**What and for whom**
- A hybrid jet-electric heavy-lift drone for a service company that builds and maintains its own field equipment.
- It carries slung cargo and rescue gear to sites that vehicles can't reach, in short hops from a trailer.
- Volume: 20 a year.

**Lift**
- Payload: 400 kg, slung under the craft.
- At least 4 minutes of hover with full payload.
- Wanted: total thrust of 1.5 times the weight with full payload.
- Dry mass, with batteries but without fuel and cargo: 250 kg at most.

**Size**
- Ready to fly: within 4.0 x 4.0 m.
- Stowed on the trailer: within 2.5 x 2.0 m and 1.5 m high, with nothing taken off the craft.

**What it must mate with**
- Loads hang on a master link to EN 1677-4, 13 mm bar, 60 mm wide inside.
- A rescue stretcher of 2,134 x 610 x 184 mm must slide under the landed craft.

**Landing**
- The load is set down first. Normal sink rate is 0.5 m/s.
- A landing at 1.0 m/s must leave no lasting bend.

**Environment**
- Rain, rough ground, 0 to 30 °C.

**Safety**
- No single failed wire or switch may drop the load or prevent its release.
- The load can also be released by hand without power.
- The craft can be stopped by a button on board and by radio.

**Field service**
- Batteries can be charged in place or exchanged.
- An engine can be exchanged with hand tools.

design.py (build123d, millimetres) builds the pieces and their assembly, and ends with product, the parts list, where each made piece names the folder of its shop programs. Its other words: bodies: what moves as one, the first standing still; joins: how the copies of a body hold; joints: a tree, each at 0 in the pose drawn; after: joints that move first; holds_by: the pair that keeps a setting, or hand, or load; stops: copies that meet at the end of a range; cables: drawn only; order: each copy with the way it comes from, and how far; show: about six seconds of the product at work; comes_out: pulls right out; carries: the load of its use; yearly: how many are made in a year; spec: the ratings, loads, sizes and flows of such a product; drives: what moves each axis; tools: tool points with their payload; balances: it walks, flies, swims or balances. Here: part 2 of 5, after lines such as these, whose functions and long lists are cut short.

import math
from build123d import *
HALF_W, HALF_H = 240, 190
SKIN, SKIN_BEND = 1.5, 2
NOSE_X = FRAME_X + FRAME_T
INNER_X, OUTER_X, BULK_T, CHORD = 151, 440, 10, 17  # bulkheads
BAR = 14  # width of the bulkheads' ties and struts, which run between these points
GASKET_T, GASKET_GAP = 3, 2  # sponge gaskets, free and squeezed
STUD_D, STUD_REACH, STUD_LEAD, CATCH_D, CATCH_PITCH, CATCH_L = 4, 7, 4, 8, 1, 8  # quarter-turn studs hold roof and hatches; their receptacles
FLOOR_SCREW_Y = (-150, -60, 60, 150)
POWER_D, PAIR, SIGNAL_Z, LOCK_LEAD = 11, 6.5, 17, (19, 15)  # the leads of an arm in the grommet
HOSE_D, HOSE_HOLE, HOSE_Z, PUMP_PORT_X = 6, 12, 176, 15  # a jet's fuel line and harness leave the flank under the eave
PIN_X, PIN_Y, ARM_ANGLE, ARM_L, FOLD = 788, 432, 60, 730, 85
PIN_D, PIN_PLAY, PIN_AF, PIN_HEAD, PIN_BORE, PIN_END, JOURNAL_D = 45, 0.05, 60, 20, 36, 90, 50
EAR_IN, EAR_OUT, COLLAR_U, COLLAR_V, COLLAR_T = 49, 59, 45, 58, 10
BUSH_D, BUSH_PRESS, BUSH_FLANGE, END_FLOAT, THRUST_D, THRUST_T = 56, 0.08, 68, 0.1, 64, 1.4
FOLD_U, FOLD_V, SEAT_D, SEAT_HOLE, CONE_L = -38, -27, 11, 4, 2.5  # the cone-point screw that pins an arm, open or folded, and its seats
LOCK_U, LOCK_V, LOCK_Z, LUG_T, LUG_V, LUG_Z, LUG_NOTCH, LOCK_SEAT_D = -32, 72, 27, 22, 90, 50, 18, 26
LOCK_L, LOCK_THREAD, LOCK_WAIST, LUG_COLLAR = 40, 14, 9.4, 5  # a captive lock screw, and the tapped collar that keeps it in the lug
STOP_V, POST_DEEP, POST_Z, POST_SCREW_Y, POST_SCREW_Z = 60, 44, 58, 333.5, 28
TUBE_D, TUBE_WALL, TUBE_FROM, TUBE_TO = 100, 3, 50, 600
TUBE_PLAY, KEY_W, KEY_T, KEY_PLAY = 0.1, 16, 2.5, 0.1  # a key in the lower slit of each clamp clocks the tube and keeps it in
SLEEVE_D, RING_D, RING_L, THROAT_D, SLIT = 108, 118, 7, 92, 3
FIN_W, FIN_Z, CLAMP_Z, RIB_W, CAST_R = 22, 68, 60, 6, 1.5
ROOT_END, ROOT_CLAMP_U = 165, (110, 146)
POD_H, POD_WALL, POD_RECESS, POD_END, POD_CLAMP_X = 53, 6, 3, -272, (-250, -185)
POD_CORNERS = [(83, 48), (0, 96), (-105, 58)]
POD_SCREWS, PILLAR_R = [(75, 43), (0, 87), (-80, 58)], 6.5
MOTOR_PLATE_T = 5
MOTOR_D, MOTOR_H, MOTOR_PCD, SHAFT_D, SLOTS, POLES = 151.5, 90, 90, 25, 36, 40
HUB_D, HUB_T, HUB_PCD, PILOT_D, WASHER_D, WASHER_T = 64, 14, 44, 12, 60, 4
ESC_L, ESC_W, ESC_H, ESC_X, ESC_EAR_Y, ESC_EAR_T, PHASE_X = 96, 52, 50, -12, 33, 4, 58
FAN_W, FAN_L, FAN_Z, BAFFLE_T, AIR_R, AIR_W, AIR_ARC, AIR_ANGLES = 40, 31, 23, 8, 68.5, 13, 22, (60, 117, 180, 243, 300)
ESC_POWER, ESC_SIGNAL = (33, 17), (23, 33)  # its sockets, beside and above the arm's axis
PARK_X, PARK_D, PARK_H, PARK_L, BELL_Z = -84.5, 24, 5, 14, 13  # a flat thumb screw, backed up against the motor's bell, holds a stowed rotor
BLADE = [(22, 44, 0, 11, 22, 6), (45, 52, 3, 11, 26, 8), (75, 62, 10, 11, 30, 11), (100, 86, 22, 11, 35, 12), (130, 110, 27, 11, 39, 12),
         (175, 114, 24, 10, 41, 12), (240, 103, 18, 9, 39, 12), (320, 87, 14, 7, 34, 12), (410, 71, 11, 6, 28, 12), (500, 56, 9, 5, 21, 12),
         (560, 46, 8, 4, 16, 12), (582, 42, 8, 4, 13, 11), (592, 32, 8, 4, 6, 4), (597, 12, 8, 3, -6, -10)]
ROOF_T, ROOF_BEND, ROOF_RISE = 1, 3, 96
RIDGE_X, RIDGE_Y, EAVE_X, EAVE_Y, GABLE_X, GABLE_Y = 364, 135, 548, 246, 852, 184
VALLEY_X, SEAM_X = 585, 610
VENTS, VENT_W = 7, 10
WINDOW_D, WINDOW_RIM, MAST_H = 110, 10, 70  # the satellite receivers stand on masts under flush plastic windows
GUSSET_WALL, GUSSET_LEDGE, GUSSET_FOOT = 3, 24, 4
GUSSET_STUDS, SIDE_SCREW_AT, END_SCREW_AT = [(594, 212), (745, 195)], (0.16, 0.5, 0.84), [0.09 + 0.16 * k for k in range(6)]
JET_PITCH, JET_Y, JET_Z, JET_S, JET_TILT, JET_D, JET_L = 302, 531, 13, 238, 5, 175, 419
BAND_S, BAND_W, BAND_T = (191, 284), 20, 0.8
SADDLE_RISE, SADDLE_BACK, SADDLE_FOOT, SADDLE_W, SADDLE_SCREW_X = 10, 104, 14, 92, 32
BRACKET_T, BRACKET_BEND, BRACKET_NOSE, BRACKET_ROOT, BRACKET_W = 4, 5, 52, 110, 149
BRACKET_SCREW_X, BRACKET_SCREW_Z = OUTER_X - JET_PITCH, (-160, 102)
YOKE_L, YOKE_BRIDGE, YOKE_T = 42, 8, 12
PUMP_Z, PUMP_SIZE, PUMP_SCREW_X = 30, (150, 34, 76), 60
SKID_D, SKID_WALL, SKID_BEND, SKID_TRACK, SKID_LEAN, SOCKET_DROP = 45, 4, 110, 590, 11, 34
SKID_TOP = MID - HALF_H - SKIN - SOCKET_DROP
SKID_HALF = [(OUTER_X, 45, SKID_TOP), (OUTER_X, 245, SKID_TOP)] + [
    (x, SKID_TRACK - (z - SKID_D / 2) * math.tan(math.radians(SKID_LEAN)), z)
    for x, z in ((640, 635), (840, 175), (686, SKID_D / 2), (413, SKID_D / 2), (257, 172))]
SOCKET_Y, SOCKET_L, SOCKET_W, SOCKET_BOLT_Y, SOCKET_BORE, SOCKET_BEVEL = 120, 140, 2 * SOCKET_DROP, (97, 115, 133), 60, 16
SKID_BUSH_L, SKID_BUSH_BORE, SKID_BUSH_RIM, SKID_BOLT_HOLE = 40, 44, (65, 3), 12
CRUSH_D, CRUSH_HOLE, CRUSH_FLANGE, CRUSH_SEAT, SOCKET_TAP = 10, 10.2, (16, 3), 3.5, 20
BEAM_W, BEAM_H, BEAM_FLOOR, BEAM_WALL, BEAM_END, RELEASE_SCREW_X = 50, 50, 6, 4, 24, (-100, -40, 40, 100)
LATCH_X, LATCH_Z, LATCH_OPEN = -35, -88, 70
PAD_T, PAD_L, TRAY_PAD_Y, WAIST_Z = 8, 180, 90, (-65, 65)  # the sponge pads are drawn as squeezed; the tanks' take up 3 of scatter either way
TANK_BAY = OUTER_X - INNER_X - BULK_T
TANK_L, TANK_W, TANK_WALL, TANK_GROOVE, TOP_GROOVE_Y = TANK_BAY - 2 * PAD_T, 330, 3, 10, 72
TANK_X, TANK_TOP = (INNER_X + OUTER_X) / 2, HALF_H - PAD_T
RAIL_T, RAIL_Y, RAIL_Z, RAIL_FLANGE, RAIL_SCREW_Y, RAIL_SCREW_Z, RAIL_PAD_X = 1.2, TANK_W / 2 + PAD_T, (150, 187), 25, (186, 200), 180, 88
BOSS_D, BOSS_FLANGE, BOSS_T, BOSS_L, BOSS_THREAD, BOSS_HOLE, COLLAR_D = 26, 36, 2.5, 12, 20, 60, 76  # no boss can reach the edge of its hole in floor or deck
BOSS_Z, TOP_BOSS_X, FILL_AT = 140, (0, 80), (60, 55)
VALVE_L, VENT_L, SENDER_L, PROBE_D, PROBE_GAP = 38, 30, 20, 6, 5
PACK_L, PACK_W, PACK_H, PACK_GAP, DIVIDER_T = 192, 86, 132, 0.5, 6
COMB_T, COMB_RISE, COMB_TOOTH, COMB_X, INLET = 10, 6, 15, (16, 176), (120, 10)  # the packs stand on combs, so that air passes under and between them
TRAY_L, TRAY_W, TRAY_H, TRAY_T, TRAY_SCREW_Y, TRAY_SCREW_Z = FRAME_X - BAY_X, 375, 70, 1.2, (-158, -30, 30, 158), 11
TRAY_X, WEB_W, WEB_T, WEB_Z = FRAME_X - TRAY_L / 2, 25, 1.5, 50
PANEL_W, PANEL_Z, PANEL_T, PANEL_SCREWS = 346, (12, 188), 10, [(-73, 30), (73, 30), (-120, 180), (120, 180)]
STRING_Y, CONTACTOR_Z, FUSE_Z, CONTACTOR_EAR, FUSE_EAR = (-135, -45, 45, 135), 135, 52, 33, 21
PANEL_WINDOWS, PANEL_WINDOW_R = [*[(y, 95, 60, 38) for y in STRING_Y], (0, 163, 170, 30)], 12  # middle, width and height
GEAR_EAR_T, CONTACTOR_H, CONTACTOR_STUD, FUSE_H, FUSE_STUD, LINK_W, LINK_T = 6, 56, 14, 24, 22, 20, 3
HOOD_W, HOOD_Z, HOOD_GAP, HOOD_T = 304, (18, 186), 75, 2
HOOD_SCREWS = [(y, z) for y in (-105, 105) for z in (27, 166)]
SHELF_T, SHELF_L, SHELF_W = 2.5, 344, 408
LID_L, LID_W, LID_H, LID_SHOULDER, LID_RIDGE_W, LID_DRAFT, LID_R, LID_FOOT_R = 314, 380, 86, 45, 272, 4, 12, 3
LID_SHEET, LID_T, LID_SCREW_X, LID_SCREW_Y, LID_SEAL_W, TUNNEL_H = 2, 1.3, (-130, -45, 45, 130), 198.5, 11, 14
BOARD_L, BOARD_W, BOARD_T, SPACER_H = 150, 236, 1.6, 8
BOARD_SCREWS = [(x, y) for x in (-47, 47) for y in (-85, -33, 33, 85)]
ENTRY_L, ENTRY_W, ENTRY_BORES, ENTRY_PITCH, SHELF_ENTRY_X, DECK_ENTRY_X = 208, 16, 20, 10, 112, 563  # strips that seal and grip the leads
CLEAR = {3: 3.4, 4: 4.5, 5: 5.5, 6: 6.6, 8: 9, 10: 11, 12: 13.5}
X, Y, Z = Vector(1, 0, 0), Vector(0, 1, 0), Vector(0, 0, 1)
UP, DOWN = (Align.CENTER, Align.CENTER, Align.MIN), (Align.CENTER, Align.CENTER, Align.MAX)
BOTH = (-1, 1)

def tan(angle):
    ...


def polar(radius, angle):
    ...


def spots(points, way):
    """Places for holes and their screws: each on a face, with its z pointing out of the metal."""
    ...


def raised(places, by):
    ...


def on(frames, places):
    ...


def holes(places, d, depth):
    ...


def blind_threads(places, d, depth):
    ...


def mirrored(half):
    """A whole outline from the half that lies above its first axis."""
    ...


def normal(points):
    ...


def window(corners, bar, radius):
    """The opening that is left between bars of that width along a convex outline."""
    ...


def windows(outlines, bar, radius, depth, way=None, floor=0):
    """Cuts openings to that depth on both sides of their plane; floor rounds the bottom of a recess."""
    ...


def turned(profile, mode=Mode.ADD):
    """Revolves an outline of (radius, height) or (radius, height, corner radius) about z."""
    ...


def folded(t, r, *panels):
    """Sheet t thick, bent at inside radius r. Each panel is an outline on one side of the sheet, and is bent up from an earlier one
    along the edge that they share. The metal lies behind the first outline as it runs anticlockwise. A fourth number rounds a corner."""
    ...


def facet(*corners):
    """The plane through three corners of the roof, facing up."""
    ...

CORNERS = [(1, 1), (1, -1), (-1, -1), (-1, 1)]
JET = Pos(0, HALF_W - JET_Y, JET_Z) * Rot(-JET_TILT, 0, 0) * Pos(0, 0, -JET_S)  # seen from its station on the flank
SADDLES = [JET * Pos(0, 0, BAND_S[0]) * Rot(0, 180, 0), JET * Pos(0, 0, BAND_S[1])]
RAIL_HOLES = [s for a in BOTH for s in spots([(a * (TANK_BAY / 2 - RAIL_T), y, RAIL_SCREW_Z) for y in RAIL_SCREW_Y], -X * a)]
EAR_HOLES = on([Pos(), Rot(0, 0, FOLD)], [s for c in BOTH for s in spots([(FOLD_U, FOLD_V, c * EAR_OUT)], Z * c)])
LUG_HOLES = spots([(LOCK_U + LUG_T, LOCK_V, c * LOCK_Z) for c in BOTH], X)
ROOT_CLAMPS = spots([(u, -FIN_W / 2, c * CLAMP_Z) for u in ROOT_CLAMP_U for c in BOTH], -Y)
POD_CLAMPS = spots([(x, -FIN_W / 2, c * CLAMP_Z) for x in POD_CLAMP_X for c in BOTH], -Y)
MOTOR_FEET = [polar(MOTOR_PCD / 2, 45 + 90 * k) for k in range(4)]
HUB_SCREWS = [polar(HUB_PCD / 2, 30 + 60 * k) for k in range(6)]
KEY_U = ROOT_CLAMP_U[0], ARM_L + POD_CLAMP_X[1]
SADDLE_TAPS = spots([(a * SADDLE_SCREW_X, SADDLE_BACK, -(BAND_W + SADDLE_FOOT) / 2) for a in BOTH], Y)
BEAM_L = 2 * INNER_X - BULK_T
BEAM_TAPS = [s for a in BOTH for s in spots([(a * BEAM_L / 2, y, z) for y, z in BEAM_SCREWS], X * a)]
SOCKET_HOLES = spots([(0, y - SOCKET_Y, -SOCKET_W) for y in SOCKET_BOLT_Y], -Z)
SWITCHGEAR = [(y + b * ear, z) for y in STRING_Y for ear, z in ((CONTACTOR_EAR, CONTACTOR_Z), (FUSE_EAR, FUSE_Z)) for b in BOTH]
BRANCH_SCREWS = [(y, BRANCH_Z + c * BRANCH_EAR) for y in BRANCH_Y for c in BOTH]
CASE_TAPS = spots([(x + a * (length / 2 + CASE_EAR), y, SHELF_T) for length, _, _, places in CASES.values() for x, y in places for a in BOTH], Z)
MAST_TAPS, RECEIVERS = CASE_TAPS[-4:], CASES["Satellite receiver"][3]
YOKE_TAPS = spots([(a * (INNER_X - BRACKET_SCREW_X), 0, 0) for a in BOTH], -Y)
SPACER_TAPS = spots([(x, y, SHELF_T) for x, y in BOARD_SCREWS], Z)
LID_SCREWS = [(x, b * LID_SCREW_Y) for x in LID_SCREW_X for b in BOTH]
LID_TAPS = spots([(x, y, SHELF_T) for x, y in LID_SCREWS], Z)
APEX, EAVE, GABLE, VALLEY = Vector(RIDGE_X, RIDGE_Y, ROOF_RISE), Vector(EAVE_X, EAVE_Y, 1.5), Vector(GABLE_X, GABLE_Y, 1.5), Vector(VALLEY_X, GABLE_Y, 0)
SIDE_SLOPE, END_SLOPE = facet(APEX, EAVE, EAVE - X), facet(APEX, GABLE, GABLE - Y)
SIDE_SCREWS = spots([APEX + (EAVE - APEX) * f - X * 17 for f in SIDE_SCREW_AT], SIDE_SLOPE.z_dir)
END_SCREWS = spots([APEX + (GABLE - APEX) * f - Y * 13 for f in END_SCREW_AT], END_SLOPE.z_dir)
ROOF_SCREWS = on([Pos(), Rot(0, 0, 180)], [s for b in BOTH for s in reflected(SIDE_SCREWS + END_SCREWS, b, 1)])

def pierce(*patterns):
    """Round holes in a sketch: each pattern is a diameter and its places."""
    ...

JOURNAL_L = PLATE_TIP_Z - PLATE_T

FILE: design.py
def make_hinge_journal():
    """Two meet between the ears. They space the plates, so that the end float is turned and not shimmed, and their flanges take the thrust."""
    bore, r, rim, under = PIN_D / 2, (JOURNAL_D - PIN_PLAY) / 2, THRUST_D / 2, JOURNAL_L - THRUST_T
    with BuildPart() as journal:
        turned([(bore, 0.5), (bore + 0.5, 0), (r - 0.5, 0), (r, 0.5), (r, under), (rim, under), (rim, JOURNAL_L - 0.5), (rim - 0.5, JOURNAL_L),
                (bore + 0.5, JOURNAL_L), (bore, JOURNAL_L - 0.5)])
    return journal.part


BUSH_L, BUSH_RIM = EAR_OUT - EAR_IN, JOURNAL_L - EAR_OUT - THRUST_T - END_FLOAT
BUSH_BORE = JOURNAL_D + BUSH_PRESS  # it closes to the journal's size when pressed in


def make_hinge_bush():
    bore, seat, rim = BUSH_BORE / 2, (BUSH_D + BUSH_PRESS) / 2, BUSH_FLANGE / 2
    with BuildPart() as bush:
        turned([(bore, -BUSH_L + 0.5), (bore + 0.5, -BUSH_L), (seat - 0.5, -BUSH_L), (seat, -BUSH_L + 1), (seat, 0), (rim, 0), (rim, BUSH_RIM),
                (bore + 0.5, BUSH_RIM), (bore, BUSH_RIM - 0.5)])
    return bush.part


# ---------------------------------------------------------------- arms
def tube_clamp(root, mouth, seat, screws):
    """A ribbed sleeve along x, slit through a fin above and below, for the tube that ends at seat."""
    way, length = math.copysign(1, mouth - root), abs(mouth - root)
    with BuildPart() as sleeve:
        with Locations(Plane.YZ.offset((root + mouth) / 2)):
            Cylinder(SLEEVE_D / 2, length + 20)
        with BuildSketch(Plane.XZ):
            Polygon(*mirrored([(mouth, FIN_Z), (root + way * 26, FIN_Z), (root + way * 8, SLEEVE_D / 2 - 4)]), align=None)
        extrude(amount=FIN_W / 2, both=True)
        fillet(sleeve.edges(Select.NEW), CAST_R)
        with BuildSketch(Plane.XZ):
            for c in BOTH:
                Polygon(*[(root, c * 50), (root, c * (50 - RIB_W)), (mouth - way * 3, c * 9), (mouth - way * 3, c * (9 + RIB_W))][::int(c * way)], align=None)
        extrude(amount=COLLAR_V - 1, both=True)
        fillet(sleeve.edges(Select.NEW), CAST_R)
        with Locations(((root + mouth) / 2, 0)):
            Box(length, SLEEVE_D + 4, 3)
        fillet(sleeve.edges(Select.NEW), CAST_R)
        with Locations(Plane.YZ.offset(mouth - way * RING_L / 2)):
            Cylinder(RING_D / 2, RING_L)
        with Locations(((root + mouth) / 2, 0)):
            Box(length, 3 * FIN_Z, 3 * FIN_Z, mode=Mode.INTERSECT)
        with Locations((mouth, 0)):
            Box(2 * (length - 14), SLIT, 2 * FIN_Z, mode=Mode.SUBTRACT)
        holes(spots([(mouth, 0, 0)], X * way), TUBE_D, abs(mouth - seat))
        if screws:
            with Locations(*spots([(mouth, 0, 0)], X * way)):
                Cone(TUBE_D / 2, TUBE_D / 2 + 1, 1, align=DOWN, mode=Mode.SUBTRACT)
            holes(screws, CLEAR[6], FIN_W / 2)
            holes(screws, 6, FIN_W)
    return sleeve.part


EAR_TAIL = [tuple((Rot(0, 0, FOLD) * Pos(u, STOP_V)).position)[:2] for u in (LOCK_U - 2, LOCK_U - 18)]  # lies on the post when the arm is folded
EAR = [(COLLAR_U, -COLLAR_V), (COLLAR_U, COLLAR_V), (LOCK_U, COLLAR_V), (LOCK_U, 34), (-44, 20), (-44, -14), *EAR_TAIL, (10, -COLLAR_V)]
LUG = [(LOCK_U, COLLAR_V - 6), (COLLAR_U, COLLAR_V - 6), (COLLAR_U, COLLAR_V), (LOCK_U + LUG_T + 4, LUG_V), (LOCK_U, LUG_V)]


def make_root_sleeve(machined=True):
    with BuildPart() as sleeve:
        with BuildSketch(Plane.XY.offset(EAR_IN), Plane.XY.offset(-EAR_OUT)):
            Polygon(*EAR, align=None)
        extrude(amount=EAR_OUT - EAR_IN)
        with Locations((COLLAR_U - COLLAR_T / 2, 0)):
            Box(COLLAR_T, 2 * COLLAR_V, 2 * EAR_OUT)
        with Locations(((LOCK_U + COLLAR_U) / 2, COLLAR_V - 3)):
            Box(COLLAR_U - LOCK_U, 6, 2 * EAR_OUT)
        corner = (COLLAR_U - COLLAR_T, COLLAR_V - 6, EAR_IN)
        fillet([e for e in sleeve.edges() if sum(abs(p - q) < 0.001 for p, q in zip((e.center().X, e.center().Y, abs(e.center().Z)), corner)) == 2], CAST_R)
        with BuildSketch():
            Polygon(*LUG, align=None)
        extrude(amount=LUG_Z, both=True)
        with Locations((LOCK_U + LUG_T - 8, COLLAR_V + 2)):
            Box(2 * COLLAR_U, LUG_V, LUG_NOTCH, align=(Align.MIN, Align.MIN, Align.CENTER), mode=Mode.SUBTRACT)
        add(tube_clamp(COLLAR_U, ROOT_END, TUBE_FROM, ROOT_CLAMPS if machined else []))
        holes(spots([(TUBE_FROM, 0, 0)], X), THROAT_D, TUBE_FROM - COLLAR_U + COLLAR_T)
        if machined:
            holes(spots([(0, 0, EAR_OUT)], Z), BUSH_D, 2 * EAR_OUT)
            with Locations(*EAR_HOLES):
                CounterSinkHole(SEAT_HOLE / 2, SEAT_D / 2, EAR_OUT - EAR_IN, 90)
            holes(LUG_HOLES, 12, LUG_COLLAR)
            holes(raised(LUG_HOLES, -LUG_COLLAR), CLEAR[12], LUG_T)
            holes(raised(LUG_HOLES, 60), LOCK_SEAT_D, 60)
    return sleeve.part


def make_pod(machined=True):
    outline = [Vector(p) for p in mirrored(POD_CORNERS)]
    high = POD_H - 5
    with BuildPart() as pod:
        extrude(window(outline, 0, 5), amount=POD_H, both=True)
        with BuildSketch() as room:
            add(window(outline, 2 * POD_WALL, 4))
            with Locations(*mirrored(POD_SCREWS)):
                Circle(PILLAR_R, mode=Mode.SUBTRACT)
            fillet(room.vertices().filter_by(lambda v: any((Vector(v) - Vector(p)).length < PILLAR_R + 0.1 for p in mirrored(POD_SCREWS))), 3)
        extrude(amount=POD_H, both=True, mode=Mode.SUBTRACT)
        # Recessed panels leave a diamond of ribs on each side and on the end
        for b in BOTH:
            nose, side, tail = [Vector(x, b * y) for x, y in POD_CORNERS]
            for a, c, way in ((side, nose, Y), (side, tail, Y), (Vector(nose.X, 0), nose, X)):
                a, c = a + (c - a).normalized() * (3 if way is Y else 0), c + (a - c).normalized() * 3
                fields = [[a + Z * high, a - Z * high, c], *[[a + Z * k * high, c + Z * k * high, c] for k in BOTH]]
                windows(fields, 5, 2, POD_RECESS, way, floor=1)
        add(tube_clamp(POD_CORNERS[2][0], POD_END, TUBE_TO - ARM_L, POD_CLAMPS if machined else []))
        with Locations(*[(POD_CORNERS[2][0] - 3, 0, c * (POD_H + 1)) for c in BOTH]):
            Box(6, SLEEVE_D, 3, mode=Mode.SUBTRACT)  # run-out for grinding the motor faces
        holes(spots([(TUBE_TO - ARM_L, 0, 0)], -X), THROAT_D, POD_CORNERS[2][0] + POD_WALL + 3 + ARM_L - TUBE_TO)
        if machined:
            blind_threads([s for c in BOTH for s in spots([(x, y, c * POD_H) for x, y in mirrored(POD_SCREWS)], Z * c)], 5, 13)
    return pod.part


def make_motor_plate():
    with BuildPart() as plate:
        with BuildSketch():
            add(window(mirrored(POD_CORNERS), 2, 5))
            pierce((CLEAR[5], mirrored(POD_SCREWS)), (CLEAR[6], MOTOR_FEET), (4, [(ESC_X, b * ESC_EAR_Y) for b in BOTH]), (6, [(PARK_X, 0)]), (54, [(0, 0)]))
            with Locations((PHASE_X, 0)):
                SlotOverall(34, 14, rotation=90, mode=Mode.SUBTRACT)  # for the phase leads
            for angle in AIR_ANGLES:
                SlotArc(Edge.make_circle(AIR_R, start_angle=angle - AIR_ARC / 2, end_angle=angle + AIR_ARC / 2), AIR_W, mode=Mode.SUBTRACT)
        extrude(amount=-MOTOR_PLATE_T)
    return plate.part


def make_air_baffle():
    """Sponge between the pod's throat and the fans, so that they can't draw their own warm air."""
    with BuildPart() as baffle:
        with BuildSketch(Plane.YZ):
            RectangleRounded(100, 2 * POD_H, 3)
            RectangleRounded(FAN_W - 7, 2 * FAN_Z + FAN_W - 4, 12, mode=Mode.SUBTRACT)
            pierce((POWER_D, [(b * ESC_POWER[0], c * ESC_POWER[1]) for b, c in CORNERS]), (6, [(b * ESC_SIGNAL[0], c * ESC_SIGNAL[1]) for b, c in CORNERS]))
        extrude(amount=BAFFLE_T)
    return baffle.part


def make_tube_key():
    """Hangs on a clamp screw, thinner than the slit, and stands in a slot in the tube's wall."""
    low, high = -FIN_Z + 1, TUBE_WALL - TUBE_D / 2
    with BuildPart() as key:
        with BuildSketch(Plane.XZ):
            with Locations((0, (low + high) / 2)):
                RectangleRounded(KEY_W, high - low, 1)
            pierce((6.1, [(0, -CLAMP_Z)]))
        extrude(amount=KEY_T / 2, both=True)
    return key.part


def make_rotor_washer():
    with BuildPart() as washer:
        turned([(PILOT_D / 2 + 0.1, 0), (WASHER_D / 2, 0), (WASHER_D / 2, WASHER_T - 1.5), (WASHER_D / 2 - 1.5, WASHER_T), (PILOT_D / 2 + 0.1, WASHER_T)])
        holes(spots([(x, y, WASHER_T) for x, y in HUB_SCREWS], Z), CLEAR[5], WASHER_T)
    return washer.part


# ---------------------------------------------------------------- roof
def make_roof():
    on_end = lambda x, y: Vector(x, y, ROOF_RISE - (x - RIDGE_X) * (APEX.Z - GABLE.Z) / (GABLE_X - RIDGE_X))
    x, y, nick = RIDGE_X, RIDGE_Y, 3
    top = [(x, nick - y), (x, y - nick), (x - nick, y), (nick - x, y), (-x, y - nick), (-x, nick - y), (nick - x, -y), (x - nick, -y)]
    with BuildPart() as roof:
        add(folded(ROOF_T, ROOF_BEND, [(*p, ROOF_RISE) for p in top],
                   *[[(nick - x, b * y, ROOF_RISE), (x - nick, b * y, ROOF_RISE), (EAVE_X, b * EAVE_Y, EAVE.Z, 1), (-EAVE_X, b * EAVE_Y, EAVE.Z, 1)] for b in BOTH],
                   *[[(a * x, nick - y, ROOF_RISE), (a * x, y - nick, ROOF_RISE), (a * GABLE_X, GABLE_Y, GABLE.Z, 2), (a * GABLE_X, -GABLE_Y, GABLE.Z, 2)] for a in BOTH]))
        # Vents in two chevron rows on each end
        slots = []
        for k in range(VENTS):
            inner, outer = on_end(395 + 52 * k, 28), on_end(476 + 57 * k, 108 + 7.5 * k)
            side = END_SLOPE.z_dir.cross(outer - inner).normalized() * (VENT_W / 2)
            slots += [[(a * p.X, b * p.Y, p.Z) for p in (inner - side, outer - side, outer + side, inner + side)] for a, b in CORNERS]
        windows(slots, 0, 3, 2 * ROOF_T)
        holes(ROOF_SCREWS, 3.4, ROOF_T)
        holes(spots([(*p, ROOF_RISE) for p in RECEIVERS], Z), WINDOW_D, ROOF_T)
    return roof.part


def make_roof_window():
    r, rim = WINDOW_D / 2 - 0.3, WINDOW_D / 2 + WINDOW_RIM
    with BuildPart() as lid:
        turned([(0, ROOF_T), (r, ROOF_T), (r, 0), (rim, 0), (rim, -6), (rim - 2, -6), (rim - 2, -1.5), (0, -1.5)])
        for angle in (0, 60, 120):
            Box(2 * rim - 2, 2, 6, rotation=(0, 0, angle), align=DOWN)
    return lid.part


def gusset(x_from, x_to, b):
    """A length of the creased corner between two slopes of the roof, with a ledge under each and a foot on the hinge plate."""
    def hip(wall, ledge, sole):
        halves = []
        for face in (facet(APEX, EAVE, VALLEY), facet(APEX, VALLEY, GABLE)):
            with BuildPart() as half:
                with Locations((0, 0, sole)):
                    Box(NOSE_X, HALF_W + 20, ROOF_RISE - 3 - sole, align=Align.MIN)
                for plane in (SIDE_SLOPE.offset(-ROOF_T - ledge), END_SLOPE.offset(-ROOF_T - ledge), face.offset(-wall)):
                    split(bisect_by=plane, keep=Keep.BOTTOM)
            halves.append(half.part)
        return halves

    outside, room, core = hip(0, 0, 0), hip(GUSSET_LEDGE, -5, -5), hip(GUSSET_WALL, 9, GUSSET_FOOT)
    with BuildPart() as corner:
        add(outside)
        add(room + core, mode=Mode.SUBTRACT)
        with BuildSketch():
            Polygon((560, 214), (VALLEY_X - 6, 176), (770, 176), (770, 201), (SEAM_X, 201), (SEAM_X - 4, 222), (560, 222), align=None)
        extrude(amount=GUSSET_FOOT)
        holes(spots([(x, y, GUSSET_FOOT) for x, y in GUSSET_STUDS], Z), CLEAR[STUD_D], GUSSET_FOOT)
        holes(SIDE_SCREWS + END_SCREWS, 2.3, 11)
        with Locations((x_from, 0, 0)):
            Box(x_to - x_from, EAVE_Y - 7, ROOF_RISE, align=Align.MIN, mode=Mode.INTERSECT)
        if b < 0:
            mirror(about=Plane.XZ, mode=Mode.REPLACE)
    return corner.part


def make_left_high_gusset():
    return gusset(RIDGE_X + 6, SEAM_X - 0.3, 1)


def make_right_high_gusset():
    return gusset(RIDGE_X + 6, SEAM_X - 0.3, -1)


def make_left_low_gusset():
    return gusset(SEAM_X + 0.3, GABLE_X - 22, 1)


def make_right_low_gusset():
    return gusset(SEAM_X + 0.3, GABLE_X - 22, -1)


# ---------------------------------------------------------------- jet mounts
BRACKET_HOLES = spots([(a * BRACKET_SCREW_X, -BRACKET_T, z) for a in BOTH for z in BRACKET_SCREW_Z], -Y)
NOSE_HOLES = raised(on(SADDLES, SADDLE_TAPS), BRACKET_T)


def make_jet_bracket():
    """A lattice pyramid: the nose leans with the engine, and three legs spread to the flank. The top leg is as wide as its foot, and bears beside the screws."""
    nose = lambda x, s: (JET * Pos(x, SADDLE_BACK, s)).position
    low, high, heel, knee = BAND_S[0] + 1, BAND_S[1] - 1, BRACKET_SCREW_Z[0] - 16, BRACKET_SCREW_Z[1] - 17
    lean = normal([nose(BRACKET_NOSE, low), nose(BRACKET_NOSE, high), Vector(BRACKET_ROOT, -BRACKET_T, 0)])
    root = lambda z: Vector(BRACKET_ROOT - z * lean.Z / lean.X, -BRACKET_T, z)
    hand = lambda a, points: [(a * p.X, p.Y, p.Z) for p in points]
    relief = BRACKET_T + BRACKET_BEND + 2
    wall = [nose(BRACKET_NOSE, low), nose(BRACKET_NOSE, high - relief), root(knee - relief), root(heel)]
    bend = Vector(0, -BRACKET_T, knee)
    shoulder = bend + (nose(0, high) - bend).normalized() * relief
    top = [nose(relief - BRACKET_NOSE, high), nose(BRACKET_NOSE - relief, high), shoulder + X * BRACKET_W, shoulder - X * BRACKET_W]
    with BuildPart() as bracket:
        add(folded(BRACKET_T, BRACKET_BEND, [tuple(nose(a * BRACKET_NOSE, s)) for a, s in ((-1, low), (1, low), (1, high), (-1, high))],
                   *[hand(a, wall) for a in BOTH], hand(1, [*top[:3], bend + X * BRACKET_W, bend - X * BRACKET_W, top[3]]),
                   *[[*hand(a, [root(heel + 36), root(heel)]), (a * BRACKET_W, -BRACKET_T, heel, 5), (a * BRACKET_W, -BRACKET_T, heel + 36, 5)] for a in BOTH],
                   [(-BRACKET_W, -BRACKET_T, knee), (BRACKET_W, -BRACKET_T, knee), (BRACKET_W, -BRACKET_T, knee + 29, 5), (-BRACKET_W, -BRACKET_T, knee + 29, 5)]))
        between = lambda p, q, f: p + (q - p) * f
        a, b, c, d = between(wall[0], wall[3], 0.07), between(wall[1], wall[2], 0.07), between(wall[2], wall[1], 0.07), between(wall[3], wall[0], 0.07)
        middle = between(a, d, 0.45)
        windows([hand(k, o) for k in BOTH for o in ([a, b, c], [a, c, middle], [middle, c, d])], 16, 5, 2 * BRACKET_T)
        a, b, c, d = [between(top[i], top[3 - i], 0.06) for i in range(2)] + top[2:]
        middle = between(a, c, (b - a).length / ((b - a).length + (c - d).length))
        windows([[a, b, middle], [b, c, middle], [c, d, middle], [d, a, middle]], 14, 4, 2 * BRACKET_T)
        holes(BRACKET_HOLES + NOSE_HOLES, CLEAR[6], BRACKET_T)
    return bracket.part


def make_bracket_yoke():
    """Hooks behind the edge of an inner bulkhead, and is the nut for the two bracket screws beside it."""
    with BuildPart() as yoke:
        with BuildSketch(Plane.XY.offset(-YOKE_T / 2)) as outline:
            Rectangle(YOKE_L, CHORD + YOKE_BRIDGE, align=(Align.CENTER, Align.MIN))
            fillet(outline.vertices().group_by(Axis.Y)[-1], 8)
            Rectangle(BULK_T + 0.6, 2 * CHORD, mode=Mode.SUBTRACT)
        extrude(amount=YOKE_T)
        blind_threads(YOKE_TAPS, 6, 13)
    return yoke.part


SADDLE_TIP, SADDLE_WING = 24, 4


def make_jet_saddle():
    """The band runs round its thin crescent, and lies on the wider foot."""
    with BuildPart() as saddle:
        with BuildSketch(Plane.XY.offset(-BAND_W / 2)):
            with Locations((0, SADDLE_RISE)):
                Circle(JET_D / 2)
        extrude(amount=BAND_W)
        with BuildSketch(Plane.XY.offset(-BAND_W / 2)) as foot:
            with Locations((0, SADDLE_RISE)):
                Circle(JET_D / 2 + SADDLE_WING)
            with Locations((0, SADDLE_BACK / 2)):
                Rectangle(SADDLE_W, SADDLE_BACK)
            fillet(foot.vertices().filter_by(lambda v: SADDLE_TIP < v.Y < SADDLE_BACK - 1), 12)
        extrude(amount=-SADDLE_FOOT)
        Cylinder(JET_D / 2, 4 * BAND_W, mode=Mode.SUBTRACT)
        split(bisect_by=Plane.ZX.offset(SADDLE_TIP))
        blind_threads(SADDLE_TAPS, 6, 15)
    return saddle.part


# ---------------------------------------------------------------- skids and cargo beam
SKID_PATH = [Vector(a * x, y - SKID_TRACK, z) for a, half in ((1, SKID_HALF), (-1, SKID_HALF[::-1])) for x, y, z in half]
SKID_HOLES = spots([(a * OUTER_X, y - SKID_TRACK, SKID_TOP + SKID_D / 2) for a in BOTH for y in SOCKET_BOLT_Y], Z)


def make_skid():
    with BuildPart() as skid:
        with BuildLine() as path:
            start = SKID_PATH[0]
            for before, corner, after in zip(SKID_PATH, SKID_PATH[1:], SKID_PATH[2:]):
                into, out = (corner - before).normalized(), (after - corner).normalized()
                back = SKID_BEND * tan(into.get_angle(out) / 2)
                Line(start, corner - into * back)
                start = corner + out * back
                TangentArc(corner - into * back, start, tangent=into)
            Line(start, SKID_PATH[-1])
        with BuildSketch(Plane(origin=SKID_PATH[0], z_dir=Y)):
            Circle(SKID_D / 2)
            Circle(SKID_D / 2 - SKID_WALL, mode=Mode.SUBTRACT)
        sweep(path=path.wire())
        holes(raised(SKID_HOLES, 1), SKID_BOLT_HOLE, SKID_D + 2)  # room to rock on the sleeves
    return skid.part


CRUSH_L = SOCKET_W - CRUSH_SEAT

def make_skid_socket():
    with BuildPart() as socket:
        Box(SOCKET_W, SOCKET_L, SOCKET_W, align=DOWN)
        chamfer(socket.edges().filter_by(Axis.Y), SOCKET_BEVEL)
        holes(spots([(0, SOCKET_L / 2, -SOCKET_DROP)], Y), SOCKET_BORE, SOCKET_L)
        chamfer(socket.edges().filter_by(GeomType.CIRCLE), 1)
        holes(SOCKET_HOLES, CLEAR[6], SOCKET_W)
        holes(SOCKET_HOLES, CRUSH_HOLE, CRUSH_L)
    return socket.part


def make_crush_sleeve():
    bore, r, rim, t = CLEAR[6] / 2, CRUSH_D / 2, CRUSH_FLANGE[0] / 2, CRUSH_FLANGE[1]
    with BuildPart() as sleeve:
        turned([(bore, -CRUSH_L), (r - 0.3, -CRUSH_L), (r, 0.3 - CRUSH_L), (r, 0), (rim, 0), (rim, t), (bore, t)])
    return sleeve.part


BEAM_POCKET = (BEAM_L - 2 * BEAM_END, BEAM_W - 2 * BEAM_WALL, 10)


def make_cargo_beam():
    with BuildPart() as beam:
        Box(BEAM_L, BEAM_W, BEAM_H, align=UP)
        with BuildSketch(Plane.XY.offset(BEAM_FLOOR)):
            RectangleRounded(*BEAM_POCKET)
        extrude(amount=BEAM_H, mode=Mode.SUBTRACT)
        holes(spots([(x, 0, BEAM_FLOOR) for x in RELEASE_SCREW_X], Z), CLEAR[8], BEAM_FLOOR)
        blind_threads(BEAM_TAPS, 8, 18)
    return beam.part


# ---------------------------------------------------------------- tanks, trays and switchgear
def tank_form(wall=0):
    """Waists all round and grooves in top and bottom stiffen it."""
    w, g = TANK_W / 2, TANK_GROOVE
    waist = [(-30, 0), (-20, g), (20, g), (30, 0)]
    half = [(20, g - HALF_H), (30, -HALF_H), (w, -HALF_H), *[(w - d, at + z) for at in WAIST_Z for z, d in waist], (w, TANK_TOP),
            *[(TOP_GROOVE_Y - y, TANK_TOP - d / 2) for y, d in waist]]
    with BuildPart() as form:
        with BuildSketch(Plane.YZ) as section:
            Polygon(*half, *[(-y, z) for y, z in half[::-1]], align=None)
            fillet(section.vertices(), 14)
            if wall:
                offset(amount=-wall)
        extrude(amount=TANK_L / 2 - wall, both=True)
        fillet([e for f in form.faces().filter_by(Plane.YZ) for e in f.edges()], 12 - wall)
        for x, z in [(a * (TANK_L / 2 + 32), z) for a in BOTH for z in WAIST_Z]:
            with BuildSketch(Plane.XY.offset(z)):
                with Locations((x, 0)):
                    SlotCenterToCenter(190, 2 * (40 + wall), rotation=90)
                    Rectangle(100, TANK_W, align=(Align.MIN if x > 0 else Align.MAX, Align.CENTER), mode=Mode.INTERSECT)
            revolve(axis=Axis((x, 0, z), Y), mode=Mode.SUBTRACT)
    return form.part


TANK_HOLES = spots([(-TANK_L / 2, 0, BOSS_Z)], -X) + spots([(x, 0, TANK_TOP) for x in TOP_BOSS_X], Z) + spots([(*FILL_AT, -HALF_H)], -Z)


def make_tank():
    with BuildPart() as tank:
        add(tank_form())
        add(tank_form(TANK_WALL), mode=Mode.SUBTRACT)
        holes(TANK_HOLES, BOSS_D, 2 * TANK_WALL)
    return tank.part


def make_tank_rail():
    """Spans the bay beside one of the tank's four edges along x, and takes its side load to both bulkheads."""
    x, y, (low, high), gap = TANK_BAY / 2, RAIL_Y, RAIL_Z, 2 * (RAIL_T + SKIN_BEND)
    web, tab = [(x, y, low), (x, y, high), (x - 15, y, high, 5), (x - 45, y, low + 20, 5)], RAIL_SCREW_Y[1] + 7
    with BuildPart() as rail:
        add(folded(RAIL_T, SKIN_BEND, [*web, *[(-u, *rest) for u, *rest in web[::-1]]],
                   [(gap - x, y, low), (x - gap, y, low), (x - gap, y + RAIL_FLANGE, low, 3), (gap - x, y + RAIL_FLANGE, low, 3)],
                   *[[(a * x, y, low + gap), (a * x, y, high), (a * x, tab, high, 3), (a * x, tab, RAIL_SCREW_Z - 8, 3)] for a in BOTH]))
        holes(RAIL_HOLES, CLEAR[4], RAIL_T)
    return rail.part


ROW_X = [a * (PACK_L + PACK_GAP) / 2 for a in BOTH]
PACK_Y = [(k - 1.5) * (PACK_W + DIVIDER_T) for k in range(4)]


def make_battery_tray():
    x, y, gap = TRAY_L / 2, TRAY_W / 2, 2 * (TRAY_T + SKIN_BEND)
    with BuildPart() as tray:
        add(folded(TRAY_T, SKIN_BEND, [(-x, -y, 0), (-x, y, 0), (x, y, 0), (x, -y, 0)],
                   *[[(gap - x, b * y, 0), (x - gap, b * y, 0), (x - gap, b * y, TRAY_H, 8), (gap - x, b * y, TRAY_H, 8)] for b in BOTH],
                   *[[(a * x, gap - y, 0), (a * x, y - gap, 0), (a * x, y - gap, 28, 5), (a * x, gap - y, 28, 5)] for a in BOTH]))
        for k in BOTH:
            holes(spots([(k * x, at, TRAY_SCREW_Z) for at in TRAY_SCREW_Y], X * k), CLEAR[5], TRAY_T)
        with BuildSketch(Plane.XZ):
            with Locations(*[(at, WEB_Z) for at in ROW_X]):
                SlotOverall(WEB_W + 6, 4)
        extrude(amount=TRAY_W, both=True, mode=Mode.SUBTRACT)
        with BuildSketch():
            with Locations(*[(a, b) for a in ROW_X for b in PACK_Y]):
                RectangleRounded(140, 64, 15)
        extrude(amount=TRAY_T, mode=Mode.SUBTRACT)
    return tray.part


def make_pack_divider():
    """A comb of firm foam under one end of a row of packs."""
    half = TRAY_W / 2 - TRAY_T
    with BuildPart() as comb:
        with BuildSketch(Plane.YZ) as section:
            Rectangle(2 * half, COMB_RISE + COMB_TOOTH, align=(Align.CENTER, Align.MIN))
            fillet(section.vertices(), SKIN_BEND + 0.5)
            with Locations(*[(y, COMB_RISE) for y in PACK_Y]):
                Rectangle(PACK_W, COMB_TOOTH, align=(Align.CENTER, Align.MIN), mode=Mode.SUBTRACT)
        extrude(amount=COMB_T / 2, both=True)
    return comb.part


def make_power_panel():
    with BuildPart() as panel:
        with BuildSketch():
            with Locations((0, sum(PANEL_Z) / 2)):
                RectangleRounded(PANEL_W, PANEL_Z[1] - PANEL_Z[0], 6)
            pierce((CLEAR[5], PANEL_SCREWS), (5, SWITCHGEAR + HOOD_SCREWS), (4, BRANCH_SCREWS))
            for y, z, wide, high in PANEL_WINDOWS:
                with Locations((y, z)):
                    RectangleRounded(wide, high, PANEL_WINDOW_R, mode=Mode.SUBTRACT)
        extrude(amount=PANEL_T)
    return panel.part


def make_switchgear_hood():
    """Keeps hands and tools off the live studs."""
    with BuildPart() as hood:
        with BuildSketch(Plane.XY.offset(PANEL_T + HOOD_GAP)):
            with Locations((0, sum(HOOD_Z) / 2)):
                RectangleRounded(HOOD_W, HOOD_Z[1] - HOOD_Z[0], 8)
            pierce((CLEAR[5], HOOD_SCREWS))
        extrude(amount=HOOD_T)
    return hood.part


LINK_SPAN = CONTACTOR_Z - CONTACTOR_STUD - FUSE_Z - FUSE_STUD


def make_copper_link():
    """From the fuse's upper stud up to the contactor's lower one."""
    w, step, rise = LINK_W / 2, LINK_SPAN / 2 + 2, CONTACTOR_H - FUSE_H
    with BuildPart() as link:
        add(folded(LINK_T, LINK_T, [(-w, -11, 0, 3), (-w, step, 0), (w, step, 0), (w, -11, 0, 3)],
                   [(-w, step, 0), (w, step, 0), (w, step, rise), (-w, step, rise)],
                   [(-w, step, rise), (w, step, rise), (w, LINK_SPAN + 11, rise, 3), (-w, LINK_SPAN + 11, rise, 3)]))
        holes(spots([(0, 0, LINK_T), (0, LINK_SPAN, rise + LINK_T)], Z), CLEAR[8], LINK_T)
    return link.part


def make_avionics_shelf():
    """Laps both decks, and shuts the middle bay off from the avionics."""
    with BuildPart() as shelf:
        with BuildSketch():
            RectangleRounded(SHELF_L, SHELF_W, 2)
            pierce((CLEAR[5], [(a * INNER_X, y) for a in BOTH for y in FLOOR_SCREW_Y]))
            with GridLocations(2 * SHELF_ENTRY_X, 0, 2, 1):
                SlotOverall(ENTRY_L, ENTRY_W, rotation=90, mode=Mode.SUBTRACT)
        extrude(amount=SHELF_T)
        holes(CASE_TAPS + SPACER_TAPS + LID_TAPS, 3, SHELF_T)
    return shelf.part


def lid_section(width, high, grow, *ridge):
    """A drafted section that stands on the flange, grown by the wall."""
    half = [(width / 2 + 10 * tan(LID_DRAFT), -10), (width / 2 - high * tan(LID_DRAFT), high), *ridge]
    Polygon(*half, *[(-u, v) for u, v in half[::-1]], align=None)
    if grow:
        offset(amount=grow, kind=Kind.INTERSECTION)


TUNNEL_W, TUNNEL_R = ENTRY_L + 6, 4


def tunnel_section(grow=0):
    with BuildSketch(Plane.YZ, mode=Mode.PRIVATE) as section:
        lid_section(TUNNEL_W, TUNNEL_H, grow)
        fillet(section.vertices().group_by(Axis.Y)[-1], TUNNEL_R + grow)
    return section.sketch


def lid_form(grow=0):
    """The cover's inside, on a plate that reaches beyond its flange; or, grown by the wall, its outside."""
    with BuildPart() as form:
        with BuildSketch(Plane.YZ):
            lid_section(LID_W, LID_SHOULDER, grow, (LID_RIDGE_W / 2, LID_H))
        extrude(amount=LID_L, both=True)
        with BuildSketch(Plane.XZ):
            lid_section(LID_L, LID_H + 10, grow)
        extrude(amount=LID_W, both=True, mode=Mode.INTERSECT)
        fillet(form.edges().filter_by(lambda e: e.center().Z > 0), LID_R + grow)
        extrude(tunnel_section(grow), amount=SHELF_L / 2 + 20, both=True)
        with Locations((0, 0, grow)):
            Box(SHELF_L + 40, SHELF_W + 40, 15, align=DOWN)
        fillet(form.edges(Select.NEW).filter_by(lambda e: abs(e.center().Z - grow) < 0.001), LID_FOOT_R - grow)
    return form.part


def make_avionics_cover():
    outside, inside = lid_form(LID_T), lid_form()
    with BuildPart() as lid:
        Box(SHELF_L, SHELF_W, LID_H + LID_T, align=UP)
        add(outside, mode=Mode.INTERSECT)
        add(inside, mode=Mode.SUBTRACT)
        holes(spots([(*p, LID_T) for p in LID_SCREWS], Z), CLEAR[3], LID_T)
    return lid.part


def make_cover_gasket():
    """Lies under one side of the cover's flange, from tunnel to tunnel."""
    with BuildPart() as gasket:
        with BuildSketch():
            RectangleRounded(SHELF_L, SHELF_W, 2)
            RectangleRounded(SHELF_L - 2 * LID_SEAL_W, SHELF_W - 2 * LID_SEAL_W, LID_R + LID_FOOT_R, mode=Mode.SUBTRACT)
            pierce((CLEAR[3], LID_SCREWS))
        extrude(amount=GASKET_T)
        split(bisect_by=Plane.ZX.offset(TUNNEL_W / 2 + 0.2))
    return gasket.part


def make_hub_board():
    with BuildPart() as board:
        with BuildSketch():
            RectangleRounded(BOARD_L, BOARD_W, 3)
            pierce((3.2, BOARD_SCREWS))
        extrude(amount=BOARD_T)
    return board.part


# ---------------------------------------------------------------- bought: rotor drives
def make_arm_tube():
    with BuildPart() as tube:
        with BuildSketch(Plane.YZ):
            Circle((TUBE_D - TUBE_PLAY) / 2)
            Circle(TUBE_D / 2 - TUBE_WALL, mode=Mode.SUBTRACT)
        extrude(amount=TUBE_TO - TUBE_FROM)
        with BuildSketch():  # for the keys
            with Locations(*[(u - TUBE_FROM, 0) for u in KEY_U]):
                SlotCenterToCenter(KEY_W, KEY_T + KEY_PLAY)
        extrude(amount=-TUBE_D, mode=Mode.SUBTRACT)
    return tube.part


CORE_Z, CORE_H, CORE_R, TOOTH_W = 24, 42, (46, 52, 67), 5  # inside the motor
MOTOR_BEARING_Z = (10, 58)


def make_motor_base():
    with BuildPart() as base:
        turned([(16, 0), (62, 0), (62, 3), (72, 6), (72, 11), (30, 11), (28, 70), (23.5, 70), (23.5, 58), (20, 58), (20, 22), (23.5, 22), (23.5, 4), (16, 4)])
        with Locations((0, 0, CORE_Z + CORE_H / 2)):
            with PolarLocations(35, 6):
                Box(18, 4, CORE_H)
        turned([(43, CORE_Z), (CORE_R[0], CORE_Z), (CORE_R[0], CORE_Z + CORE_H), (43, CORE_Z + CORE_H)])
        with PolarLocations(70, 18, start_angle=10):
            Box(12, 16, 18, mode=Mode.SUBTRACT)
        holes(spots(MOTOR_FEET, -Z), 6, 11)
    return base.part


def make_stator_core():
    with BuildPart() as core:
        with BuildSketch(Plane.XY.offset(CORE_Z)):
            Circle(CORE_R[1])
            Circle(CORE_R[0], mode=Mode.SUBTRACT)
            with PolarLocations((CORE_R[1] + CORE_R[2] - 1) / 2, SLOTS):
                Rectangle(CORE_R[2] - CORE_R[1] + 1, TOOTH_W)
        extrude(amount=CORE_H)
    return core.part


def make_stator_winding():
    with BuildPart() as winding:
        with Locations((0, 0, CORE_Z + CORE_H / 2)):
            with PolarLocations(59, SLOTS):
                Box(12, 8.6, CORE_H + 12)
                Box(13, TOOTH_W, CORE_H, mode=Mode.SUBTRACT)
        turned([(56, CORE_Z - 9), (62, CORE_Z - 9), (62, CORE_Z - 5), (56, CORE_Z - 5)])
    return winding.part


def make_magnet_ring():
    with BuildPart() as magnets:
        with BuildSketch(Plane.XY.offset(CORE_Z)):
            Circle(72)
            Circle(68, mode=Mode.SUBTRACT)
            with PolarLocations(69, POLES):
                Rectangle(4, 2, mode=Mode.SUBTRACT)
        extrude(amount=CORE_H)
    return magnets.part


def make_motor_bell():
    r, shaft, pilot, top = MOTOR_D / 2, SHAFT_D / 2, PILOT_D / 2, MOTOR_H - 4
    tip = MOTOR_H + HUB_T + WASHER_T + 7
    with BuildPart() as bell:
        turned([(0, 6), (15, 6), (15, 10), (shaft, 10), (shaft, 70), (15, 70), (15, 76), (29, 76), (40, 81), (69, 79), (72, 74), (72, BELL_Z), (r - 1.5, BELL_Z), (r, 15),
                (r, 69.5), (r - 0.5, 70), (r, 70.5), (r, top - 4, 3), (HUB_D / 2 + 8, top), (HUB_D / 2, top), (HUB_D / 2, MOTOR_H),
                (pilot - 0.05, MOTOR_H), (pilot - 0.05, tip - 1), (pilot - 1, tip), (0, tip)])
        # Cooling slots in the rim, and the sockets of the screws that hold the flux ring
        with Locations((0, 0, 77)):
            with PolarLocations(r, 6):
                Box(14, 34, 2.5, mode=Mode.SUBTRACT)
        holes([s for k in range(8) for s in spots([(*polar(r, 45 * k), z) for z in (19, 66)], polar(1, 45 * k))], 3.5, 1.5)
        holes(spots([(x, y, MOTOR_H) for x, y in HUB_SCREWS], Z), 5, 14)
    return bell.part


def ball_bearing(bore, outside, width):
    a, b, deep = bore / 2, outside / 2, (outside - bore) / 2
    with BuildPart() as bearing:
        turned([(a, 0), (a + deep / 4, 0), (a + deep / 4, width), (a, width)])
        turned([(b, 0), (b - deep / 4, 0), (b - deep / 4, width), (b, width)])
        with Locations((0, 0, width / 2)):
            Torus((a + b) / 2, deep / 3)
    return bearing.part


def make_motor_bearing():
    return ball_bearing(SHAFT_D + 0.05, 47, 12)


def make_motor_controller():
    with BuildPart() as esc:
        Box(ESC_L, ESC_W, ESC_H, align=UP)
        with BuildSketch():
            SlotOverall(2 * ESC_EAR_Y + 12, 12, rotation=90)
        extrude(amount=ESC_EAR_T)
        # The fan on its end, and the covered fins that it blows through
        with BuildSketch(Plane.YZ.offset(-ESC_L / 2)):
            with Locations((0, POD_H - FAN_Z)):
                RectangleRounded(FAN_W, FAN_W, 3)
                Circle(FAN_W / 2 - 1, mode=Mode.SUBTRACT)
                Circle(9)
                Rectangle(FAN_W, 3)
        extrude(amount=-FAN_L)
        with Locations((0, 0, ESC_H - 2)):
            with GridLocations(0, 3, 1, 13):
                Box(ESC_L, 2.2, 26, align=DOWN, mode=Mode.SUBTRACT)
        # Keyed sockets for plus and minus
        with BuildSketch(Plane.YZ.offset(-ESC_L / 2)):
            with Locations((0, POD_H - ESC_POWER[1])):
                SlotCenterToCenter(2 * ESC_POWER[0], 16)
                Rectangle(ESC_W, 16, mode=Mode.SUBTRACT)
        extrude(amount=24)
        holes(spots([(0, b * ESC_EAR_Y, ESC_EAR_T) for b in BOTH], Z), CLEAR[4], ESC_EAR_T)
    return esc.part


def rotor(way):
    """Two twisted blades with turned-down tips, for anticlockwise (1) or clockwise (-1) running."""
    foil = [(1, 0.05), (0.75, 0.42), (0.5, 0.66), (0.28, 0.72), (0.1, 0.52), (0.02, 0.24), (0, 0), (0.02, -0.18), (0.1, -0.3), (0.28, -0.28), (0.5, -0.17), (0.75, -0.08), (1, -0.05)]
    sections = []
    for radius, chord, pitch, thick, forward, up in BLADE:
        back, rise = Vector(0, *polar(1, 180 + pitch)), Vector(0, *polar(1, 90 + pitch))
        points = [Vector(radius, forward, up) + back * (chord * a) + rise * (thick * b) for a, b in foil]
        points = [Vector(p.X, way * p.Y, p.Z) for p in points]
        sections.append(Wire([Edge.make_spline(points, parameters=list(range(len(foil)))), Edge.make_line(points[-1], points[0])]))
    blade = Solid.make_loft(sections)
    with BuildPart() as prop:
        Cylinder(HUB_D / 2, HUB_T + 4, align=UP)
        add([blade, blade.rotate(Axis.Z, 180)])
        holes(spots([(0, 0, HUB_T + 10)], Z), HUB_D + 2, 10)
        holes(spots([(0, 0, HUB_T)], Z), PILOT_D, HUB_T)
        holes(spots([(x, y, HUB_T) for x, y in HUB_SCREWS], Z), CLEAR[5], HUB_T)
    return prop.part


def make_anticlockwise_rotor():
    return rotor(1)


def make_clockwise_rotor():
    return rotor(-1)


# ---------------------------------------------------------------- bought: turbojets
JET_R, NOZZLE_S, CASE_S, COWL_S, SPOOL_D = JET_D / 2, 119, 312, 372, 17
JET_BEARING_S = (150, 284)


def make_jet_nozzle():
    with BuildPart() as nozzle:
        turned([(42.5, 0), (53.8, 70.5), (54.6, 71.2), (54.6, 72.8), (54, 73.5), (55, NOZZLE_S - 3), (57.5, NOZZLE_S - 3), (57.5, NOZZLE_S), (54, NOZZLE_S), (53, 72), (41.5, 0)])
        turned([(0, 22), (8, 26), (30, 100), (30, 112), (0, 112)])
        with Locations((0, 0, 100)):
            with PolarLocations(41, 3):
                Box(25.5, 2, 18)
    return nozzle.part


def make_jet_case():
    bead = BAND_S[0] - BAND_W / 2 - 1
    with BuildPart() as case:
        turned([(54, NOZZLE_S), (58, NOZZLE_S), (58, NOZZLE_S + 5), (JET_R, NOZZLE_S + 17, 30), (JET_R, bead - 4), (JET_R + 1, bead - 3), (JET_R + 1, bead - 1), (JET_R, bead),
                (JET_R, CASE_S - 14), (JET_R + 1.5, CASE_S - 13), (JET_R + 1.5, CASE_S - 10), (JET_R, CASE_S - 9), (JET_R, CASE_S),
                (JET_R - 1.5, CASE_S), (JET_R - 1.5, NOZZLE_S + 18, 28), (54, NOZZLE_S + 5.5)])
        for k in range(8):
            with Locations(*spots([(*polar(JET_R - 0.5, 45 * k), CASE_S - 4.5)], polar(1, 45 * k))):
                Cylinder(2.75, 2.5, align=UP)
    return case.part


def make_jet_cowl():
    """The domed cover, and inside it the bellmouth and the impeller's shroud."""
    with BuildPart() as cowl:
        turned([(JET_R - 0.5, CASE_S), (JET_R - 1.5, CASE_S + 25), (81, COWL_S, 15), (46, COWL_S, 14), (46, CASE_S + 4, 14), (68, CASE_S - 2), (JET_R - 1.6, CASE_S - 2), (JET_R - 1.6, CASE_S)])
        turned([(JET_R - 3, CASE_S + 4), (JET_R - 3.5, CASE_S + 25), (79, COWL_S - 2, 13), (48, COWL_S - 2, 12), (48, CASE_S + 12, 10), (68, CASE_S + 4)], Mode.SUBTRACT)
        with Locations(*spots([(*polar(JET_R - 4, 5), CASE_S + 32)], polar(1, 5))):
            Cylinder(4, 5, align=UP)
        with Locations((0, 0, CASE_S + 8)):
            with PolarLocations(JET_R - 2, 2, start_angle=90):
                Box(8, 10, 5, mode=Mode.SUBTRACT)
    return cowl.part


def make_jet_starter():
    with BuildPart() as starter:
        turned([(0, 350), (10, 350), (13.5, 356), (13.5, JET_L, 4), (0, JET_L)])
        for k in range(3):
            with BuildSketch(Plane.XZ.rotated((0, 0, 60 + 120 * k))):
                Polygon((12, 385), (62, COWL_S), (66, COWL_S), (66, COWL_S + 2), (12, 394 if k else 404), align=None)
            extrude(amount=1.5, both=True)
    return starter.part


def make_jet_fitting():
    with BuildPart() as fitting:
        turned([(0, 0), (4, 0), (4, 3), (6, 3), (6, 13), (4.5, 15), (0, 15)])
    return fitting.part


def make_jet_diffuser():
    with BuildPart() as diffuser:
        turned([(17.5, 150), (22, 150), (21, 160), (21, 284), (30, 294), (79, 294), (79, 302), (68, 302), (68, 298), (10, 298), (10, 294), (17.5, 294), (17.5, 284), (15, 284), (15, 160), (17.5, 160)])
        with Locations((0, 0, 302)):
            with PolarLocations(77, 15):
                Box(14, 2, 16, rotation=(0, 0, 35))
    return diffuser.part


def make_jet_combustor():
    with BuildPart() as liner:
        turned([(52, 148), (77, 170), (77, 280, 10), (27, 280, 10), (27, 170), (33, 148), (34, 148), (28, 170), (28, 279, 9), (76, 279, 9), (76, 170.5), (51, 148)])
        holes([s for k in range(10) for s in spots([(*polar(78, 36 * k), 195)], polar(1, 36 * k))], 11, 5)
        holes([s for k in range(10) for s in spots([(*polar(78, 36 * k + 18), z) for z in (225, 252)], polar(1, 36 * k + 18))], 6, 5)
    return liner.part


def make_jet_guide_vanes():
    with BuildPart() as vanes:
        turned([(52, NOZZLE_S), (54, NOZZLE_S), (54, 148), (51, 148), (51, 136), (52, 134)])
        turned([(12, 144), (30, 144), (30, 136), (34, 136), (34, 148), (22, 148), (22, 150), (12, 150)])
        with Locations((0, 0, 142)):
            with PolarLocations(42.5, 13):
                Box(19, 1.5, 12, rotation=(40, 0, 0))
    return vanes.part


def make_jet_bearing():
    return ball_bearing(SPOOL_D + 0.05, 35, 10)


def make_jet_spool():
    r = SPOOL_D / 2
    with BuildPart() as spool:
        turned([(0, 116), (8, 116), (12, 121), (33, 122), (33, 132), (r, 134), (r, 160), (11, 160), (11, 284), (r, 284), (r, 299),
                (64, 299), (64, 301), (14, 308, 24), (12, 342), (6, 349), (0, 349)])
        with Locations((0, 0, 127)):
            with PolarLocations(41, 19):
                Box(19, 1.5, 12, rotation=(-40, 0, 0))
        for k in range(10):
            with BuildSketch(Plane.XZ.rotated((0, 0, 36 * k))):
                Polygon((10, 300), (63, 300), (63, 308), (50, 312), (44, 321), (44, 338), (10, 338), align=None)
            extrude(amount=0.75, both=True)
    return spool.part


def make_band_clamp():
    with BuildPart() as band:
        with BuildSketch():
            with Locations((0, SADDLE_RISE / 2)):
                SlotCenterToCenter(SADDLE_RISE, JET_D + 2 * BAND_T, rotation=90)
                SlotCenterToCenter(SADDLE_RISE, JET_D, rotation=90, mode=Mode.SUBTRACT)
        extrude(amount=BAND_W / 2, both=True)
        # Two trunnions and the bolt between them
        with Locations(polar(JET_R + 5, -9), (JET_R + 5, 7)):
            Cylinder(4.7, BAND_W - 2)
        with Locations(Plane.XZ * Pos(JET_R + 6, 0, 3)):
            Cylinder(2.5, 42)
        with BuildSketch(Plane.XZ.offset(20)):
            with Locations((JET_R + 6, 0)):
                RegularPolygon(4.6, 6)
        extrude(amount=6)
    return band.part


def make_pump_unit():
    length, deep, high = PUMP_SIZE
    with BuildPart() as unit:
        Box(length, deep, high, align=(Align.CENTER, Align.MIN, Align.CENTER))
        fillet(unit.edges().filter_by(Axis.Y), 6)
        with Locations(*spots([(a * PUMP_PORT_X, deep / 2, high / 2) for a in BOTH], Z), *spots([(a * length / 2, deep / 2, 0) for a in BOTH], X)):
            Cylinder(7, 8)
        holes(spots([(a * PUMP_SCREW_X, 0, 0) for a in BOTH], -Y), 4, 10)
        holes(spots([(0, deep / 2, -high / 2)], -Z), 10, 10)
    return unit.part


def make_fuel_valve():
    with BuildPart() as valve:
        turned([(0, 8), (5, 8), (5, 0), (11, 0), (11, -30), (8, -30), (8, -34), (13, -36), (13, -74), (4, -78), (4, -86), (0, -86)])
    return valve.part


# ---------------------------------------------------------------- bought: cargo release, fuel and electrics
RELEASE_W, THROAT_W = 100, 90  # the cheeks stand far enough apart for a 13 x 60 master link to EN 1677-4


def make_cargo_release():
    with BuildPart() as release:
        with BuildSketch(Plane.XZ) as side:
            Polygon((-190, 0), (-190, -62), (-95, -95), (115, -110), (190, -85), (190, 0), align=None)
            fillet(side.vertices().filter_by(lambda v: v.Y < -1), 15)
        extrude(amount=RELEASE_W / 2, both=True)
        with Locations((0, 0, -40)):
            with Locations((12, 0)):
                Box(130, 44, 80, align=DOWN, mode=Mode.SUBTRACT)
            with Locations((28, 0)):
                Box(98, THROAT_W, 80, align=DOWN, mode=Mode.SUBTRACT)
        with Locations(Plane.XZ * Pos(LATCH_X, LATCH_Z)):
            Cylinder(6, RELEASE_W - 2)
        # Screw sockets, arcs and slots in the cheeks
        for b in BOTH:
            with BuildSketch(Plane.XZ.offset(b * RELEASE_W / 2)):
                with Locations((-50, -82), (108, -83), (108, -100), (-41, -52), (-16, -55), (31, -37), (111, -38), (152, -48)):
                    Circle(4)
                with Locations((75, -95)):
                    Circle(8)
                with Locations((-50, -82), (75, -83), (108, -83)):
                    SlotArc(Edge.make_circle(13, start_angle=45, end_angle=135), 3)
                with Locations((-7, -72), (45, -87)):
                    SlotOverall(27, 3)
                with Locations((-7, -87)):
                    SlotOverall(14, 4, rotation=90)
            extrude(amount=2, both=True, mode=Mode.SUBTRACT)
        # The hand lever, which trips the latch without power
        with BuildSketch(Plane.XZ.offset(-RELEASE_W / 2)):
            with Locations((-90, -55)):
                Circle(9)
        extrude(amount=-8)
        with BuildSketch(Plane.XZ.offset(-RELEASE_W / 2 - 8)):
            SlotCenterPoint((-125, -55), (-90, -55), 14)
        extrude(amount=-4)
        holes(spots([(x, 0, 0) for x in RELEASE_SCREW_X], Z), 8, 20)
    return release.part


def make_load_beam():
    """The load hangs in a seat under the middle of the craft, and can't slide out along the beam as it swings."""
    seat = -LATCH_X
    with BuildPart() as beam:
        with BuildSketch(Plane.XZ):
            Circle(14)
            Polygon((0, -14), (seat, -27), (104, -4), (108, 12), (seat + 21, 12), (seat + 3, 0), (seat - 3, 0), (seat - 21, 12), (0, 14), align=None)
            Circle(6.05, mode=Mode.SUBTRACT)
        extrude(amount=21.8, both=True)
        with Locations(*[(14, b * 17, 0) for b in BOTH]):
            Box(100, 18, 60, align=(Align.MIN, Align.CENTER, Align.CENTER), mode=Mode.SUBTRACT)
    return beam.part


def make_tank_boss():
    r, bore = BOSS_D / 2, BOSS_THREAD / 2
    with BuildPart() as boss:
        turned([(bore, BOSS_T - BOSS_L), (r, BOSS_T - BOSS_L), (r, 0), (BOSS_FLANGE / 2, 0), (BOSS_FLANGE / 2, BOSS_T), (bore, BOSS_T)])
    return boss.part


def tank_fitting(d, length, stem):
    """Screws into a boss and seals on its face: a body of that size outside, and a stem in the tank."""
    r = BOSS_THREAD / 2
    with BuildPart() as fitting:
        turned([(0, -BOSS_L - stem), (r - 1.5, -BOSS_L - stem), (r - 1.5, -BOSS_L), (r, -BOSS_L), (r, 0), (d / 2, 0), (d / 2, length, 2), (0, length)])
        with BuildSketch():
            RegularPolygon(15, 6, major_radius=False)
        extrude(amount=8)
    return fitting.part


def make_tank_valve():
    return tank_fitting(28, VALVE_L, 8)


def make_vent_valve():
    """Its float hangs in the stem, and ends the filling 20 under the tank's roof; the relief valves are in its body."""
    return tank_fitting(26, VENT_L, 30)


def make_level_sender():
    tip = TANK_TOP + BOSS_T + HALF_H - TANK_GROOVE - TANK_WALL - PROBE_GAP
    with BuildPart() as sender:
        add(tank_fitting(28, SENDER_L, 8))
        Cylinder(PROBE_D / 2, tip, align=DOWN)
    return sender.part


def make_fuel_coupling():
    return tank_fitting(26, 32, 1)


def pad(length, width, t):
    with BuildPart() as sponge:
        Box(t, width, length, align=(Align.MIN, Align.CENTER, Align.CENTER))
    return sponge.part


def make_tank_pad():
    return pad(PAD_L, BAR, PAD_T)


def make_deck_pad():
    return pad(45, BAR, PAD_T)


def make_rail_pad():
    return pad(60, BAR, PAD_T)


def make_boss_collar():
    return washer(BOSS_FLANGE, COLLAR_D, PAD_T)
